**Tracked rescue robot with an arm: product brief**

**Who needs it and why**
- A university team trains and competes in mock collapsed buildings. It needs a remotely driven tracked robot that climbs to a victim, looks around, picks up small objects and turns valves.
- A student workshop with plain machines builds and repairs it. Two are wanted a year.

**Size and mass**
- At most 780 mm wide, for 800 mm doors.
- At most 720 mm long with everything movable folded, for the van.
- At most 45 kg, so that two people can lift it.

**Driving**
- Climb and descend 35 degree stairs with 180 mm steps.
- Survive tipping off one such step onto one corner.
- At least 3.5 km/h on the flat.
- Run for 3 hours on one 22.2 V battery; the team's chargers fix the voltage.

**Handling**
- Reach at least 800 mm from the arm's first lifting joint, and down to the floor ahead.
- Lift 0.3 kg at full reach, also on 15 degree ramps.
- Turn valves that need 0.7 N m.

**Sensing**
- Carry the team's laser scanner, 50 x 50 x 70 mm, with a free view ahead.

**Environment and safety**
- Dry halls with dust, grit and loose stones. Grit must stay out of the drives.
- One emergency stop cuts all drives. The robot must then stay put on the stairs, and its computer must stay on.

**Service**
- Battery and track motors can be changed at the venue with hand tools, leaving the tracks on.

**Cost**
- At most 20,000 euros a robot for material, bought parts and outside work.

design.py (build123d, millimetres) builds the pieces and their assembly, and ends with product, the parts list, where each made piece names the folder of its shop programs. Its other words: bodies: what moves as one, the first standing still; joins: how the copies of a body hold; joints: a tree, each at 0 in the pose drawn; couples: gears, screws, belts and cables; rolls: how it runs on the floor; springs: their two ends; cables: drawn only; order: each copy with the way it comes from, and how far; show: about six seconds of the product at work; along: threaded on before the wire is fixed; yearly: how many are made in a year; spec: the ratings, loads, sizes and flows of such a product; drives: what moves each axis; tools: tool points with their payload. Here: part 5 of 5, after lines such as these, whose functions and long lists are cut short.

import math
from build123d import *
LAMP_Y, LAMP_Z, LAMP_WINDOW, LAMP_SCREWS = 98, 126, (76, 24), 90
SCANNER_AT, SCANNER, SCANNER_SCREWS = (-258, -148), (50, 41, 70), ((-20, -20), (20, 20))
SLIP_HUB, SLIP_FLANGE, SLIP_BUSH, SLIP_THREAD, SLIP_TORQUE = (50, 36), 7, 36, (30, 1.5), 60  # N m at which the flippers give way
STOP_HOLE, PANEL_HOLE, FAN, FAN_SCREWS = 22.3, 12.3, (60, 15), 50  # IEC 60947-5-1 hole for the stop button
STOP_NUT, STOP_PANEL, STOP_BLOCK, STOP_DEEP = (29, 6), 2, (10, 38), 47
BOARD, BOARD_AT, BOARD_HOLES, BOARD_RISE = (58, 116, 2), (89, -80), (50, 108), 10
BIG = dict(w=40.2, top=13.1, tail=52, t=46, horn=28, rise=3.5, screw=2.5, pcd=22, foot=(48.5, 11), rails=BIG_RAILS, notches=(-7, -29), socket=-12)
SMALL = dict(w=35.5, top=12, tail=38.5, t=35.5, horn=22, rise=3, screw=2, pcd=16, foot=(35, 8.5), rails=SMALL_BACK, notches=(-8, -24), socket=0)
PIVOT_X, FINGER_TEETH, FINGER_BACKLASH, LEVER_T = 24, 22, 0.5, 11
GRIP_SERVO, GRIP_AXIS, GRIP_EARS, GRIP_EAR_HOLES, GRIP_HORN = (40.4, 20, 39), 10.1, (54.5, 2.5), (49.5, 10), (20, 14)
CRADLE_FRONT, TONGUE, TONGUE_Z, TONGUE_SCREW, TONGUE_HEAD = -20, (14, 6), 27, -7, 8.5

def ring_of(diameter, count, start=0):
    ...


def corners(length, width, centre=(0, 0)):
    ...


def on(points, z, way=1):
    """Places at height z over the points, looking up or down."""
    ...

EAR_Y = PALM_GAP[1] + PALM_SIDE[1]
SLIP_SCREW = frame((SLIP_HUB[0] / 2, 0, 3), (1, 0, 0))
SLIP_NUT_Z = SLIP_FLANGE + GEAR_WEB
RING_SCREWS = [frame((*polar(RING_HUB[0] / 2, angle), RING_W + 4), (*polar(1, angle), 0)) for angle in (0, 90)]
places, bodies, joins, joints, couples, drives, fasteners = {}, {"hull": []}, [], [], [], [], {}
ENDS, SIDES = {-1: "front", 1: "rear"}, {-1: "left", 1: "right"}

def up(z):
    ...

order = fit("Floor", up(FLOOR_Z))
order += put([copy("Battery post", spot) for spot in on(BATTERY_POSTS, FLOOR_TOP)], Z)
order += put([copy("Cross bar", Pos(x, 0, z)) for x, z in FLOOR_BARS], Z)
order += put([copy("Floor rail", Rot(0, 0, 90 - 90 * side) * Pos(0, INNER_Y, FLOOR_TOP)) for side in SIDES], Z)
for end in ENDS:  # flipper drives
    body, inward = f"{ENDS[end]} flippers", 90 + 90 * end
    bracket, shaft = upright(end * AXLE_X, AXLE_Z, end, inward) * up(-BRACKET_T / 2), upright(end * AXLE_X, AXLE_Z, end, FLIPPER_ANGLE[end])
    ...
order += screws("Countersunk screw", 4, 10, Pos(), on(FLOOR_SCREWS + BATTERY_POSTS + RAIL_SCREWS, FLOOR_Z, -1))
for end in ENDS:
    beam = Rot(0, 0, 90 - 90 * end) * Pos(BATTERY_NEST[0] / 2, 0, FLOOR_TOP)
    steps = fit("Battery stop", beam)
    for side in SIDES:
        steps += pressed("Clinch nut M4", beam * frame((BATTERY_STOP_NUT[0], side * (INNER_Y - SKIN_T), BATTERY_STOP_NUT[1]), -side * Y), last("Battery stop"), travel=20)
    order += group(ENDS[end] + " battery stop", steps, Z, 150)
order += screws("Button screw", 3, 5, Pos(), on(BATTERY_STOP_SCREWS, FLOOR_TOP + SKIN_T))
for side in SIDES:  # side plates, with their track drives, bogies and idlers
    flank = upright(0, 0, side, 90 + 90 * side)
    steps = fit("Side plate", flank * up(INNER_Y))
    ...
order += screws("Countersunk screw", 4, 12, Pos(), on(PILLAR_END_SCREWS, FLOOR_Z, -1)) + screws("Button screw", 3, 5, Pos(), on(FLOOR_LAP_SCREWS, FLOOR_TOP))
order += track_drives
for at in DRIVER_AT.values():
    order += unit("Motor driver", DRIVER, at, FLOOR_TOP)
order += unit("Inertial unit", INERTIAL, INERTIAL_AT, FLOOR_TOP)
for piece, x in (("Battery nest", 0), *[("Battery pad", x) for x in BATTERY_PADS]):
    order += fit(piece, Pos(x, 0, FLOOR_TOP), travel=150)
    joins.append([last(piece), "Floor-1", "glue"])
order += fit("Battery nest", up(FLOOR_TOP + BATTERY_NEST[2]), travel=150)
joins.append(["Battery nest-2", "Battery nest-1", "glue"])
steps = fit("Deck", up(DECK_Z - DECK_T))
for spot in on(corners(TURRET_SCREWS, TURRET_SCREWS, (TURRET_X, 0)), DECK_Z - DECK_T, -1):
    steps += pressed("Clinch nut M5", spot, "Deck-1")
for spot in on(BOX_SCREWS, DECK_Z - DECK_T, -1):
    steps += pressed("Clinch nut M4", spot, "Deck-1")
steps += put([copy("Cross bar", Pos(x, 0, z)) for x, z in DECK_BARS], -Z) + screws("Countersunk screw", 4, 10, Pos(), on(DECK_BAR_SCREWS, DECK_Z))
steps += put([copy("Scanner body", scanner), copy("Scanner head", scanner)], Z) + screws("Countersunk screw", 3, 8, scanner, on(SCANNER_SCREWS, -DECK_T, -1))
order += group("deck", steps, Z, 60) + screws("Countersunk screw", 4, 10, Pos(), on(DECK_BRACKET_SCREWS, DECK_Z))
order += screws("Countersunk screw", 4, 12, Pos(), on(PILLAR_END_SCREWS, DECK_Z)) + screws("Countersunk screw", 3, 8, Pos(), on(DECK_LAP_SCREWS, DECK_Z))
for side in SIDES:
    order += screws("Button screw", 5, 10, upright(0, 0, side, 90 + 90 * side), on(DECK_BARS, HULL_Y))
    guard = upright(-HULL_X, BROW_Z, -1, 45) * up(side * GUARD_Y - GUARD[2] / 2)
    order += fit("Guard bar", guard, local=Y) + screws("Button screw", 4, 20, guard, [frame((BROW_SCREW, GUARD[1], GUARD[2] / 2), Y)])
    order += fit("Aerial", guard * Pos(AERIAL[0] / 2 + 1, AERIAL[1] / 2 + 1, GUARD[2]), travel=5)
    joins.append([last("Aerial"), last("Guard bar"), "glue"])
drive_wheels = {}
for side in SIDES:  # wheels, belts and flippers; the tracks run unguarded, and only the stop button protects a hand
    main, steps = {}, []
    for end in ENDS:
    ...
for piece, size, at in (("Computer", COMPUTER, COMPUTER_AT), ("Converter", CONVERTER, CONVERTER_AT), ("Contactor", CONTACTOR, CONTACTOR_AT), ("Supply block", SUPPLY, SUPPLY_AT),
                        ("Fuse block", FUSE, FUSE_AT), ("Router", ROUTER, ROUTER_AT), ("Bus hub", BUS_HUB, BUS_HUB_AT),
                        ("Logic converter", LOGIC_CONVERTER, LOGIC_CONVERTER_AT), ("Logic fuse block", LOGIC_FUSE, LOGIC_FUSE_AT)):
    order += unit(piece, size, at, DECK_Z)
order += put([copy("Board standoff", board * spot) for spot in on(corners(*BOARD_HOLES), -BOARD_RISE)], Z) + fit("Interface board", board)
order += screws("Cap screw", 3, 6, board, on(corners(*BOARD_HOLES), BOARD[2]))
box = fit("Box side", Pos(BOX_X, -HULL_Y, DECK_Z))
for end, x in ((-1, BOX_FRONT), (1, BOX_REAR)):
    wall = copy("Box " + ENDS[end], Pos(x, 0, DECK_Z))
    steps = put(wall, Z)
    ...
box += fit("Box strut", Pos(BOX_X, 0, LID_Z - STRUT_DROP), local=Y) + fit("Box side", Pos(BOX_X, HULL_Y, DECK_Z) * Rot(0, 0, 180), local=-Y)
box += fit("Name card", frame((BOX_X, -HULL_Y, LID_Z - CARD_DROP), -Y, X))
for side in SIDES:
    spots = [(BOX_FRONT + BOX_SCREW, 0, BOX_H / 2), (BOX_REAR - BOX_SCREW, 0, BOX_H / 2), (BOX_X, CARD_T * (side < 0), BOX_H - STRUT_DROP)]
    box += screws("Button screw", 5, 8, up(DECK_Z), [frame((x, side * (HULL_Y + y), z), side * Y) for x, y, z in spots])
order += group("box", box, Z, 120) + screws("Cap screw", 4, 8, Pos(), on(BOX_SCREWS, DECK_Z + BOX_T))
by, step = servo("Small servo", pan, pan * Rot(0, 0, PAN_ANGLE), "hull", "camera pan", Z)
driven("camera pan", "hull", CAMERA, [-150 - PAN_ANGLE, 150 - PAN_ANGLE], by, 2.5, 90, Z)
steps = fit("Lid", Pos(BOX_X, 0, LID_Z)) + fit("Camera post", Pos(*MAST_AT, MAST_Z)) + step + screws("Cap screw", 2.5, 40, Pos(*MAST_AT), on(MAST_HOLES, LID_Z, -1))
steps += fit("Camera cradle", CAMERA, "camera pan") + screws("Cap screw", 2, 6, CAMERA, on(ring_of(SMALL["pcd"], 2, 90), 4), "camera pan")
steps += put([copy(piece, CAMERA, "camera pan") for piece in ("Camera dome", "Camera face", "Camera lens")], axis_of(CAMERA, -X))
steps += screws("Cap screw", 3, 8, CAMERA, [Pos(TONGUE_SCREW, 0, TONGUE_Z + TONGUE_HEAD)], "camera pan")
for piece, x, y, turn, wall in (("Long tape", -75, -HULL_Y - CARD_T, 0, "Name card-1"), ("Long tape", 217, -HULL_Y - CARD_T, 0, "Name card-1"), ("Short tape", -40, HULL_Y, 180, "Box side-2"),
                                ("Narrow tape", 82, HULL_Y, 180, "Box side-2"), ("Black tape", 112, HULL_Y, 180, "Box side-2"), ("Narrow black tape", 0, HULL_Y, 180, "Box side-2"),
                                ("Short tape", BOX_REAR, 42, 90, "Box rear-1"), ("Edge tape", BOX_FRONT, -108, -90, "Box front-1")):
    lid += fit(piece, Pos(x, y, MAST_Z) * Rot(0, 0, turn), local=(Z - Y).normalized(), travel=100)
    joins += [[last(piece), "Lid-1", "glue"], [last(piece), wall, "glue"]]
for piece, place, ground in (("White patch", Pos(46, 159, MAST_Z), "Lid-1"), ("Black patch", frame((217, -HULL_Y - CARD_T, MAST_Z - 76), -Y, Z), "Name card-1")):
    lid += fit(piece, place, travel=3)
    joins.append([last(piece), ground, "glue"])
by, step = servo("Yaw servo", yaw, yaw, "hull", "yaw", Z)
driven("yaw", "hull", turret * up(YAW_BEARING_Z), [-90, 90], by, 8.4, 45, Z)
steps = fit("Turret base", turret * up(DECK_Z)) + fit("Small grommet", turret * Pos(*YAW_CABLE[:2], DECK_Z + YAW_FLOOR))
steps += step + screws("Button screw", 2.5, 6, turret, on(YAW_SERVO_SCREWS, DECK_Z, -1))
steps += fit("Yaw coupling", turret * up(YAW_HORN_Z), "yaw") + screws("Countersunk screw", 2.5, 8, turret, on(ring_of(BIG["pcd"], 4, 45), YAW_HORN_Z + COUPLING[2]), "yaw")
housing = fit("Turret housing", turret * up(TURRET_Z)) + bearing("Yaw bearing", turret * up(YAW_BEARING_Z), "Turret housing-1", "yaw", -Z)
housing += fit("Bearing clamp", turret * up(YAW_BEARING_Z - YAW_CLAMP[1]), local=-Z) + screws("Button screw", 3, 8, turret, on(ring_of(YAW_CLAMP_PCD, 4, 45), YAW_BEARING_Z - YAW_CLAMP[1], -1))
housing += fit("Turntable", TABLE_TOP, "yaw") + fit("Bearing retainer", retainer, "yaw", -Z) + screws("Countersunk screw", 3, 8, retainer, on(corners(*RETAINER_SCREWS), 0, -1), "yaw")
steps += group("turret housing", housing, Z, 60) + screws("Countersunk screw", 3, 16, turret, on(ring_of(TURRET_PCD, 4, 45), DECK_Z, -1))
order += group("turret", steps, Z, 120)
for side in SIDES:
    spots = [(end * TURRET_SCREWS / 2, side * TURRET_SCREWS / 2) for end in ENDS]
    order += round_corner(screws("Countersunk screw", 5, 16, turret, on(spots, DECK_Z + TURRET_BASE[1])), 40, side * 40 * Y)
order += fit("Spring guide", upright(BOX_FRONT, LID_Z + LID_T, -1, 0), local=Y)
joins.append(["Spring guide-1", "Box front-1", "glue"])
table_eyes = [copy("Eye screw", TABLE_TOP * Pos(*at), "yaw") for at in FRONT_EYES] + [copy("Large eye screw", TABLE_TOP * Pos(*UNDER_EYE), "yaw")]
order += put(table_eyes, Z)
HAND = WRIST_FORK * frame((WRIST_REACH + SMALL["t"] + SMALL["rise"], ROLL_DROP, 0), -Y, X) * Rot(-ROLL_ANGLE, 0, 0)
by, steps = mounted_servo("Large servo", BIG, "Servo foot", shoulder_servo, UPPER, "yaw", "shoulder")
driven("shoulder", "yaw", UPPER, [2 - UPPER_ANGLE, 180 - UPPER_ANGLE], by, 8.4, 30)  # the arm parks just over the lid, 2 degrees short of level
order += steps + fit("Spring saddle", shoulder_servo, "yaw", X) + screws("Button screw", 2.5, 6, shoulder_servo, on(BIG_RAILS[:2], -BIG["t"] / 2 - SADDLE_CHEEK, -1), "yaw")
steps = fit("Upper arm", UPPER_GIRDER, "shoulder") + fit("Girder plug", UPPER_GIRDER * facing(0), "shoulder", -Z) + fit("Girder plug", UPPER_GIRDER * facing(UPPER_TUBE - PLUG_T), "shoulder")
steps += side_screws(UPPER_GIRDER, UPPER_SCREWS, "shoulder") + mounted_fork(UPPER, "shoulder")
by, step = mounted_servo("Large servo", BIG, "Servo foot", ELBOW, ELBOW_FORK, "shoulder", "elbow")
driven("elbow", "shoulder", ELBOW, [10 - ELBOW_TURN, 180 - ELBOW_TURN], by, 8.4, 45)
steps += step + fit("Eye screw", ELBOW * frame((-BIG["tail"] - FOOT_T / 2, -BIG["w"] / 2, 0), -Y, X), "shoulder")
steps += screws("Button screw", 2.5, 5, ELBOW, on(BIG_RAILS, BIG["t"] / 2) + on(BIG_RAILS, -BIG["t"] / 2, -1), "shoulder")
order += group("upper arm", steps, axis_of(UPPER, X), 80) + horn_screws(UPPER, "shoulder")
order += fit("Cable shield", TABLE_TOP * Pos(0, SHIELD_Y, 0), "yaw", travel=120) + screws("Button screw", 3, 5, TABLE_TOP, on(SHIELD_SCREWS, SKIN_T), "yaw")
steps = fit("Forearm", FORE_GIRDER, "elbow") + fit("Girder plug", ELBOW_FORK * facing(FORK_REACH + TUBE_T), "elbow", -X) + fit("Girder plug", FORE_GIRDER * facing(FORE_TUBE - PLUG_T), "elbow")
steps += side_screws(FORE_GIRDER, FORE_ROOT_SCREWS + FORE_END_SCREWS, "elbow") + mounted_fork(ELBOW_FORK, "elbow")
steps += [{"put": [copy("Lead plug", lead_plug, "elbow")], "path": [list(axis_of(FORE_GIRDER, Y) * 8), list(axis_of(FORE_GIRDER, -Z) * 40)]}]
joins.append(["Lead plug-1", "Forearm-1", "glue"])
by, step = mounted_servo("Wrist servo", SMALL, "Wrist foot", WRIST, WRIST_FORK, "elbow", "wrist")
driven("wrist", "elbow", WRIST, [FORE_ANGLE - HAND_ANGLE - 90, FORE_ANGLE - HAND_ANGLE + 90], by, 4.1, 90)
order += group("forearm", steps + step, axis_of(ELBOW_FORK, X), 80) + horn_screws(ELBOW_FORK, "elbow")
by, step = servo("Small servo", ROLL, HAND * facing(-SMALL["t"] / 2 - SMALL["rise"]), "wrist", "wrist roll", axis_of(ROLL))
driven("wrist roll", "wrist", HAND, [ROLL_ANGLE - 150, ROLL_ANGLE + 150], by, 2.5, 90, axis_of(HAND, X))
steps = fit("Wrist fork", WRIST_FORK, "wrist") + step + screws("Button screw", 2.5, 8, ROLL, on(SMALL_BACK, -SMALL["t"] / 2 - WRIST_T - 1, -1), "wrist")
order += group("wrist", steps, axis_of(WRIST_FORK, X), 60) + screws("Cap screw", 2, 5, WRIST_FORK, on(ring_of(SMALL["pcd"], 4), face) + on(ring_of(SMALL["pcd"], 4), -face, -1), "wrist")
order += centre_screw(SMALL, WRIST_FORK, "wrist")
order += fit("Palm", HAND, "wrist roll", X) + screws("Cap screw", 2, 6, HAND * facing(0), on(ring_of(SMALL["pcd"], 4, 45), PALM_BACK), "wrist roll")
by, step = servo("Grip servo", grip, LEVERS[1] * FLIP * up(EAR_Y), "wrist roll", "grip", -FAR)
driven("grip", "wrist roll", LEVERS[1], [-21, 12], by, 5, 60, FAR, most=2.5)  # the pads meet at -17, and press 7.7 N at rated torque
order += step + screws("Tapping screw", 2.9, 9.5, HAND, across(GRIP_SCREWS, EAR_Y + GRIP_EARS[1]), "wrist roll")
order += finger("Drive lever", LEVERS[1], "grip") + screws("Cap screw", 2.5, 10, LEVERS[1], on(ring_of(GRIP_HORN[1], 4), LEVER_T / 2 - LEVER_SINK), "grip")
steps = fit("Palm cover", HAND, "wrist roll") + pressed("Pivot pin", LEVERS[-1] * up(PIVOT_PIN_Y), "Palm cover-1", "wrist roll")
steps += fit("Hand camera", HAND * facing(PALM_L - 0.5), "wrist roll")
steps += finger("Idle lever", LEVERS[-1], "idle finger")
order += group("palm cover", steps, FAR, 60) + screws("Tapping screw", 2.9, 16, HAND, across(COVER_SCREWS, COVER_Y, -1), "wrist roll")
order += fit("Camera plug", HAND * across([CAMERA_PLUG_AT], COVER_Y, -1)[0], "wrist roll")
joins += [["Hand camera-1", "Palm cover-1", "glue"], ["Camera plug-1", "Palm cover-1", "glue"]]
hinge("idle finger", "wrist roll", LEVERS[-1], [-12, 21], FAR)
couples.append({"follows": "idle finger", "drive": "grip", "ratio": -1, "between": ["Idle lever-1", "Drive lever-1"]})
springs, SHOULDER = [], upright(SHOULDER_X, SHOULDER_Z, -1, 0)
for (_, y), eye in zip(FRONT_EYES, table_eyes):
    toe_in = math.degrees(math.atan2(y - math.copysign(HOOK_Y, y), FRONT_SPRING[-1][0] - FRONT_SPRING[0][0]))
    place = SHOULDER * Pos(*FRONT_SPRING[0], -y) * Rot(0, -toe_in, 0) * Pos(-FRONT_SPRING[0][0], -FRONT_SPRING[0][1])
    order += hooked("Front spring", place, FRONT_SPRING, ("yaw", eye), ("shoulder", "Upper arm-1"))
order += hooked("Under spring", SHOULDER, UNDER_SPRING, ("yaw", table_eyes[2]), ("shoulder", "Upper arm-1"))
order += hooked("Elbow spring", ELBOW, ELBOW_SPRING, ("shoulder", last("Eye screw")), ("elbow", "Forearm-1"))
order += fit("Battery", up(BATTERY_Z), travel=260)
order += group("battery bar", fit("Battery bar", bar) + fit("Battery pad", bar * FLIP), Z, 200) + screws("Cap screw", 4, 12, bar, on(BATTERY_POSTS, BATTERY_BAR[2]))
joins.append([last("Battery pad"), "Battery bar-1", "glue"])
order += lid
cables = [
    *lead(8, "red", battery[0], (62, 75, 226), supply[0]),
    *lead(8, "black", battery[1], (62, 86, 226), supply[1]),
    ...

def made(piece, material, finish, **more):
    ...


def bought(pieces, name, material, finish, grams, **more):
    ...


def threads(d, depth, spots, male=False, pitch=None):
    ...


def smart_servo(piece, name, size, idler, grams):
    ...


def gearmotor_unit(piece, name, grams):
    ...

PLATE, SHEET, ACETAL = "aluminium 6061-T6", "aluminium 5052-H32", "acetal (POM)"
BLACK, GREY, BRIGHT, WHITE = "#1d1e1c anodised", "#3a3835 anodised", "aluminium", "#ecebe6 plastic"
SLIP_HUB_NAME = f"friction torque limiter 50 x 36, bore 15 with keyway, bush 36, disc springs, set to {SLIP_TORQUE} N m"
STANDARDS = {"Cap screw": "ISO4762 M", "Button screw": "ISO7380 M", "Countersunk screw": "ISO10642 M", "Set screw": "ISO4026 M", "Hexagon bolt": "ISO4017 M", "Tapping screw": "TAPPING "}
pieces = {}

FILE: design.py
for names, material, finish in (
    (("Side plate", "Floor", "Outer flipper plate", "Inner flipper plate", "Outer bogie bar", "Inner bogie bar", "Bogie post", "Flipper post", "Bearing housing", "Bearing holder", "Idler arm"), PLATE, BLACK),
    (("Tip pin",), PLATE, GREY),
    (("Hub cap", "Sleeve", "Track gear", "Roller pin", "Idler pin"), "aluminium 7075-T6", GREY),
    (("Deck", "Nose cover", "Tail cover", "Cable shield"), SHEET, BLACK),
    (("Cross bar", "Nose bar", "Box strut", "Floor rail", "Motor plate", "Mirrored motor plate", "Centre bracket", "Camera post", "Turret base", "Turret housing", "Turntable", "Yaw coupling",
      "Servo foot", "Girder plug", "Upper arm", "Forearm", "Fork stiffener", "Battery post", "Battery bar", "Motor flange", "Pinion bridge", "Bridge standoff", "Bearing retainer"), PLATE, BRIGHT),
    (("Box side", "Box front", "Box rear", "Bearing clamp", "Fork", "Finger", "Battery stop"), SHEET, BRIGHT),
    (("Pinion", "Flipper pinion", "Flipper gear"), "case-hardening steel 16MnCr5", "blackened steel"),
    (("Flipper shaft",), "hardened shaft steel", "bright steel"),
    (("Wheel", "Tip pulley", "Short spacer", "Long spacer", "Spring saddle"), ACETAL, "#1f201d plastic"),
    (("Bogie roller", "Idler"), ACETAL, "#34322e plastic"),
    (("Guard bar",), "ABS", WHITE),
    (("Wrist foot", "Wrist fork", "Palm", "Palm cover", "Drive lever", "Idle lever", "Camera cradle"), "PETG", WHITE),
    (("Spring guide",), "PETG", "black plastic"),
    (("Side gasket", "Inlet filter", "Outlet filter"), "foam", "black rubber"),
    (("Lid",), "ABS", "#39465a plastic"),
    (("Name card",), "PET", "#f1ecf0 plastic"),
    (("Finger pad", "Battery pad", "Battery nest"), "foam", "#968d80 plastic"),
    (("Interface board",), "FR4", "green plastic"),
):
    for name in names:
        pieces |= made(name, material, finish)
pieces |= {piece: {"bought": f"{STANDARDS[kind]}{d}x{length}", "finish": "blackened steel" if d == 4 else "stainless steel"} for piece, (kind, d, length) in fasteners.items()}
pieces |= {"Washer": {"bought": "ISO7089 M5", "finish": "blackened steel"}, "Clinch nut M4": {"bought": "CLINCH M4"}, "Clinch nut M5": {"bought": "CLINCH M5"}, "Pivot pin": {"bought": "ISO2338 6x24"}}
for entry in (
    gearmotor_unit("Track motor", "planetary gear motor 45 mm, 24 V 80 W, 19:1, 300 rpm without load, 2.5 N m, with encoder", 850),
    gearmotor_unit("Braked track motor", "planetary gear motor 45 mm, 24 V 80 W, 19:1, 300 rpm without load, 2.5 N m, with encoder and spring-applied brake 0.32 N m, 24 V 5 W", 970),
    gearmotor_unit("Flipper motor", "planetary gear motor 45 mm, 24 V 80 W, 264:1, 22 rpm without load, 16 N m, with spring-applied brake 0.1 N m, 24 V 4 W", 1070),
    bought("Slip hub", SLIP_HUB_NAME, "steel", "blackened steel", 220, threads=threads(4, 15, [SLIP_SCREW]) + threads(SLIP_THREAD[0], SLIP_HUB[1] - SLIP_NUT_Z, [up(SLIP_HUB[1])], True, SLIP_THREAD[1])),
    bought("Slip hub nut", SLIP_HUB_NAME, "steel", "blackened steel", 115, threads=threads(SLIP_THREAD[0], 19, [up(19)], False, SLIP_THREAD[1])),
    bought("Pinion bearing outer ring", "ball bearing 6803, 17 x 26 x 5, sealed, 2.6 kN", "bearing steel", "ground steel", 5),
    bought("Pinion bearing inner ring", "ball bearing 6803, 17 x 26 x 5, sealed, 2.6 kN", "bearing steel", "ground steel", 3),
    smart_servo("Yaw servo", "smart servo MX-106 class, 12 V 5.2 A, 225:1, 8.4 N m stall, RS-485", BIG, False, 148),
    smart_servo("Large servo", "smart servo MX-106 class, 12 V 5.2 A, 225:1, 8.4 N m stall, RS-485, with idler", BIG, True, 153),
    smart_servo("Wrist servo", "smart servo in a case of the MX-28 class, 12 V 2.3 A, 353:1, 4.1 N m stall, RS-485, with idler", SMALL, True, 87),
    smart_servo("Small servo", "smart servo MX-28 class, 12 V 1.4 A, 193:1, 2.5 N m stall, RS-485", SMALL, False, 72),
    bought("Grip servo case", "bus servo, standard size, 12 V 4 A, 5 N m stall, RS-485", "PA6-GF30", "black plastic", 72),
    bought("Grip servo horn", "bus servo, standard size, 12 V 4 A, 5 N m stall, RS-485", PLATE, BRIGHT, 3, threads=threads(2.5, 3.5, on(ring_of(GRIP_HORN[1], 4), LEVER_T / 2 - EAR_Y, -1))),
    bought("Main belt", "cleated track belt, 12.5 pitch, 63 wide, endless, 116 teeth, polyester cords, with guide rib", "rubber", "#242523 rubber", 520),
    bought("Flipper belt", "cleated track belt, 12.5 pitch, 63 wide, endless, 63 teeth, polyester cords, with guide rib", "rubber", "#242523 rubber", 285),
    bought("Wheel bearing outer ring", "ball bearing 6006-2RS, 30 x 55 x 13, sealed, 8.3 kN", "bearing steel", "ground steel", 76),
    bought("Wheel bearing inner ring", "ball bearing 6006-2RS, 30 x 55 x 13, sealed, 8.3 kN", "bearing steel", "ground steel", 40),
    bought("Inner wheel bearing outer ring", "ball bearing 61906-2RS, 30 x 47 x 9, sealed, 5 kN", "bearing steel", "ground steel", 29),
    bought("Inner wheel bearing inner ring", "ball bearing 61906-2RS, 30 x 47 x 9, sealed, 5 kN", "bearing steel", "ground steel", 18),
    bought("Flipper bearing outer ring", "thin section bearing 61806-2RS, 30 x 42 x 7, radial, sealed, 2.9 kN", "bearing steel", "ground steel", 15),
    bought("Flipper bearing inner ring", "thin section bearing 61806-2RS, 30 x 42 x 7, radial, sealed, 2.9 kN", "bearing steel", "ground steel", 10),
    bought("Yaw bearing outer ring", "thin section bearing 50 x 66 x 8, four-point, 5 kN", "bearing steel", "ground steel", 45),
    bought("Yaw bearing inner ring", "thin section bearing 50 x 66 x 8, four-point, 5 kN", "bearing steel", "ground steel", 30),
    bought("Bush", "flanged plain bush 15 x 17 x 10, flange 23, plastic", "filled pa6 with solid lubricant", "dark grey plastic", 1),
    bought("Shaft seal", "rotary shaft seal 30 x 47 x 7, type A, nbr", "rubber", "black rubber", 14),
    bought("Circlip", "shaft circlip DIN 471 30 x 1.5, groove 28.6 x 1.6", "spring steel", "blackened spring steel", 3.2, flexible=True),
    bought("Gear key", "parallel key DIN6885 A 8 x 7 x 20, steel C45", "steel C45", "bright steel", 8),
    bought("Wheel key", "parallel key DIN6885 A 8 x 7 x 28, steel C45", "steel C45", "bright steel", 11.5),
    bought("Shaft key", "parallel key DIN6885 B 5 x 5 x 36, steel C45", "steel C45", "bright steel", 7),
    bought("End key", "parallel key DIN6885 B 5 x 5 x 18, steel C45", "steel C45", "bright steel", 3.5),
    bought("Tip screw", "flat-headed socket screw M8 x 16, head 19 x 2", "steel", "blackened steel", 10, threads=threads(8, 16, [up(0)], True)),
    bought("Large washer", "large washer ISO 7093 M6, 6.4 x 18 x 1.6", "steel", "blackened steel", 2.8),
    bought("Encoder ring", "magnetic encoder ring and reader 41, bore 15, absolute 18 bit", "mild steel S235", "blackened steel", 112.5, threads=threads(4, 6, RING_SCREWS)),
    bought("Encoder reader", "magnetic encoder ring and reader 41, bore 15, absolute 18 bit", "zinc die casting", "zinc", 32),
    bought("Battery", "lithium-polymer battery pack 22.2 V 20 Ah, 150 A peak, with protection and balancing board, thermistor and lifting straps", "lithium polymer", "#27406e plastic", 2450),
    bought("Motor driver", "dual DC motor driver module 24 V, 2 x 25 A, 50 A peak, encoder inputs, two brake outputs with a separate supply terminal", PLATE, BRIGHT, 110),
    bought("Inertial unit", "nine-axis inertial sensor module, USB 5 V", "ABS", "orange plastic", 25),
    bought("Computer", "small computer 12 V 35 W, with its own fan and heat sink", PLATE, "dark grey paint", 520),
    bought("Converter", "DC-DC converter 24 V to 12 V 30 A, in a finned case", PLATE, BRIGHT, 270),
    bought("Contactor", "DC contactor 24 V 150 A, coil 12 V 0.3 A, with an auxiliary make contact 2 A", "PBT-GF30", "black plastic", 165),
    bought("Supply block", "fuse block 32 V, three isolated ways: 125 A main, 10 A logic, 5 A charging, with negative bus", "PBT-GF30", "black plastic", 85),
    bought("Fuse block", "fuse and distribution block 32 V 150 A, branches 3 x 40 A, 20 A and 2 A, with negative bus", "PBT-GF30", "black plastic", 78),
    bought("Logic converter", "DC-DC converter 24 V to 12 V 10 A, short-circuit proof, in a finned case", PLATE, BRIGHT, 110),
    bought("Logic fuse block", "mini blade fuse block 32 V, branches 5 A, 2 A and 2 x 1 A, with negative bus", "PBT-GF30", "black plastic", 40),
    bought("Bus hub", "servo bus hub 12 V 30 A, RS-485, six ports fused at 6 A", "ABS", "black plastic", 25),
    bought("Router", "wireless router module 5 GHz, 12 V 5 W, two aerial sockets", "ABS", "white plastic", 90),
    bought("Aerial", "adhesive strip aerial 5 GHz, 40 x 4, with coaxial lead", "FR4", WHITE, 1),
    bought("Fan", "fan 60 x 15, 12 V 1.5 W", "PBT-GF30", "black plastic", 32, threads=threads(3, FAN[1], on(corners(FAN_SCREWS, FAN_SCREWS), FAN[1]))),
    bought("Stop button", "emergency stop button 22 mm, 40 mm head, twist release, 2 NC", "PA6", "black plastic", 14, threads=threads(22, 12.5, [up(-0.5)], True, 1.5)),
    bought("Stop button head", "emergency stop button 22 mm, 40 mm head, twist release, 2 NC", "PA6", "red plastic", 14),
    bought("Stop button nut", "emergency stop button 22 mm, 40 mm head, twist release, 2 NC", "PA6", "grey plastic", 4, threads=threads(22, 6, [up(-STOP_PANEL)], False, 1.5)),
    bought("Stop button contacts", "emergency stop button 22 mm, 40 mm head, twist release, 2 NC", "PA6", "grey plastic", 28),
    bought("Stop button guard", "guard collar for a 22 mm emergency stop button, 64 x 44", PLATE, "yellow paint", 50),
    bought("Main switch", "rotary battery master switch 24 V 150 A, M12 bush", "PA6", "black plastic", 95, threads=threads(12, 6.5, [up(6.5)], True, 1)),
    bought("Main switch knob", "rotary battery master switch 24 V 150 A, M12 bush", "PA6", "red plastic", 10),
    bought("Charge socket", "circular panel socket GX12, 2 pins, 5 A", "zinc", "chrome", 9, threads=threads(12, 12, [up(0)], True, 1)),
    bought("Panel nut", "panel nut M12 x 1", "brass", "chrome", 2, threads=threads(12, 3, [up(3)], False, 1)),
    bought("Grommet", "rubber grommet for a 16 mm hole, 16 x 12, 1.5 mm panel", "rubber", "black rubber", 1.4, flexible=True),
    bought("Small grommet", "rubber grommet for a 10 mm hole, 10 x 7, 2 mm panel", "rubber", "black rubber", 0.5),
    bought("Board standoff", "hexagon standoff M3 x 10, male-female", "brass", "brass", 2, threads=threads(3, 6, [up(0)], True) + threads(3, 7, [up(BOARD_RISE)])),
    bought("Nose lamp", "camera and LED headlight module, USB 5 V 3 W, sealed", PLATE, "black paint", 70, threads=threads(3, 6, on([(s * LAMP_SCREWS / 2, 0) for s in SIDES], 0))),
    bought("Scanner body", "laser scanner URG-04LX class, 5 V 2.5 W, USB", "PC", "#d9d7c6 plastic", 110, threads=threads(3, 7, on(SCANNER_SCREWS, 0, -1))),
    bought("Scanner head", "laser scanner URG-04LX class, 5 V 2.5 W, USB", "PC", "#2e2c29 plastic", 50),
    bought("Camera dome", "USB camera 5 V 1 W, with mounting tongue", "ABS", "black plastic", 30, threads=threads(3, TONGUE[1], [Pos(TONGUE_SCREW, 0, TONGUE_Z + 0.3 + TONGUE[1])])),
    bought("Camera face", "USB camera 5 V 1 W, with mounting tongue", "ABS", WHITE, 15),
    bought("Camera lens", "USB camera 5 V 1 W, with mounting tongue", "glass", "black plastic", 2),
    bought("Hand camera", "miniature USB camera 12 mm, 5 V 0.5 W", PLATE, "black plastic", 5),
    bought("Camera plug", "inline connector, 4 pins", "PA6", "black plastic", 1),
    bought("Lead plug", "inline connector for a USB lead, 5 pins, adhesive back", "PA6", "black plastic", 1.5),
    bought("Edge tape", "cloth adhesive tape, 15 wide", "fabric", "#b4b6b2 plastic", 0.5, flexible=True),
    bought("Long tape", "cloth adhesive tape, 50 wide", "fabric", "#b4b6b2 plastic", 2, flexible=True),
    bought("Short tape", "cloth adhesive tape, 50 wide", "fabric", "#c4cacd plastic", 1, flexible=True),
    bought("Narrow tape", "cloth adhesive tape, 10 wide", "fabric", WHITE, 0.2, flexible=True),
    bought("White patch", "cloth adhesive tape, 25 wide", "fabric", WHITE, 0.2, flexible=True),
    bought("Narrow black tape", "cloth adhesive tape, 30 wide, black", "fabric", "black plastic", 0.6, flexible=True),
    bought("Black patch", "cloth adhesive tape, 30 wide, black", "fabric", "black plastic", 0.2, flexible=True),
    bought("Black tape", "cloth adhesive tape, 50 wide, black", "fabric", "black plastic", 1, flexible=True),
    bought("Eye screw", "eye screw M2.5, 4 mm eye", "stainless steel 304", "stainless steel", 0.6, threads=threads(2.5, 3, [up(0)], True)),
    bought("Large eye screw", "eye screw M3, 4.6 mm eye, closed", "stainless steel 304", "stainless steel", 1.2, threads=threads(3, 3, [up(0)], True)),
    bought("Front spring", "extension spring 9.5 x 1.2, 96 coils, free length 134, 0.34 N/mm, screwed-in lugs with hooks of 1.6 wire", "stainless spring steel 301", "stainless steel", 26, flexible=True),
    bought("Under spring", "extension spring 10.5 x 1.8, 88 coils, free length 199, 1.84 N/mm, screwed-in lugs with a hook and a long loop of 2.5 wire", "spring steel", "zinc steel", 56, flexible=True),
    bought("Elbow spring", "extension spring 7 x 1, 128 coils, free length 144, 0.32 N/mm, screwed-in lugs with hooks of 1.6 wire", "stainless spring steel 301", "stainless steel", 18, flexible=True),
):
    pieces |= entry

product = {
    "name": "Tracked rescue robot with four flippers and a light arm",
    "yearly": 2,
    "pieces": pieces,
    "bodies": bodies,
    "joins": joins,
    "joints": joints,
    "couples": couples,
    "drives": drives,
    "springs": springs,
    "cables": cables,
    "tools": [{"on": "Palm-1", "at": list((HAND * Pos(140, 0, 0)).position), "payload_kg": 0.3}],
    # The wheels run on the inside of the track belts, and the belts lie on the floor
    "rolls": {"along": [-1, 0, 0], "wheels": [[f"front {side} wheel", drive_wheels[side]] for side in SIDES.values()]},
    "order": order,
    "show": [
        {"move": {"front flippers": 75, "rear flippers": -140, "roll": 300, "camera pan": 60}, "seconds": 1.6},
        {"move": {"front flippers": 0, "rear flippers": 0, "yaw": 35, "shoulder": 25, "elbow": -30, "wrist": 35, "grip": 12, "camera pan": -30}, "seconds": 1.4},
        {"move": {"yaw": 0, "shoulder": 12, "elbow": -16, "wrist": 4, "wrist roll": -70, "camera pan": 0}, "seconds": 1},
        {"move": {"grip": -12}, "seconds": 0.5},
        {"move": {"wrist roll": 110}, "seconds": 1.2},
        {"move": {"shoulder": 0, "elbow": 0, "wrist": 0, "wrist roll": 0, "grip": 0}, "seconds": 1},
    ],
    "spec": {
        "grams": 33000,
        "size": [640, 700, None], "volts": 22.2, "run_hours": 3,
        "loads": [{"joint": "front flippers", "newton_metres": 44}, {"joint": "shoulder", "newton_metres": 8.4}, {"joint": "elbow", "newton_metres": 8.4},
                  {"joint": "grip", "newton_metres": 2.5}, {"on": "Stop button head-1", "newtons": 200, "way": [-1, 0, 0]}],
    },
}
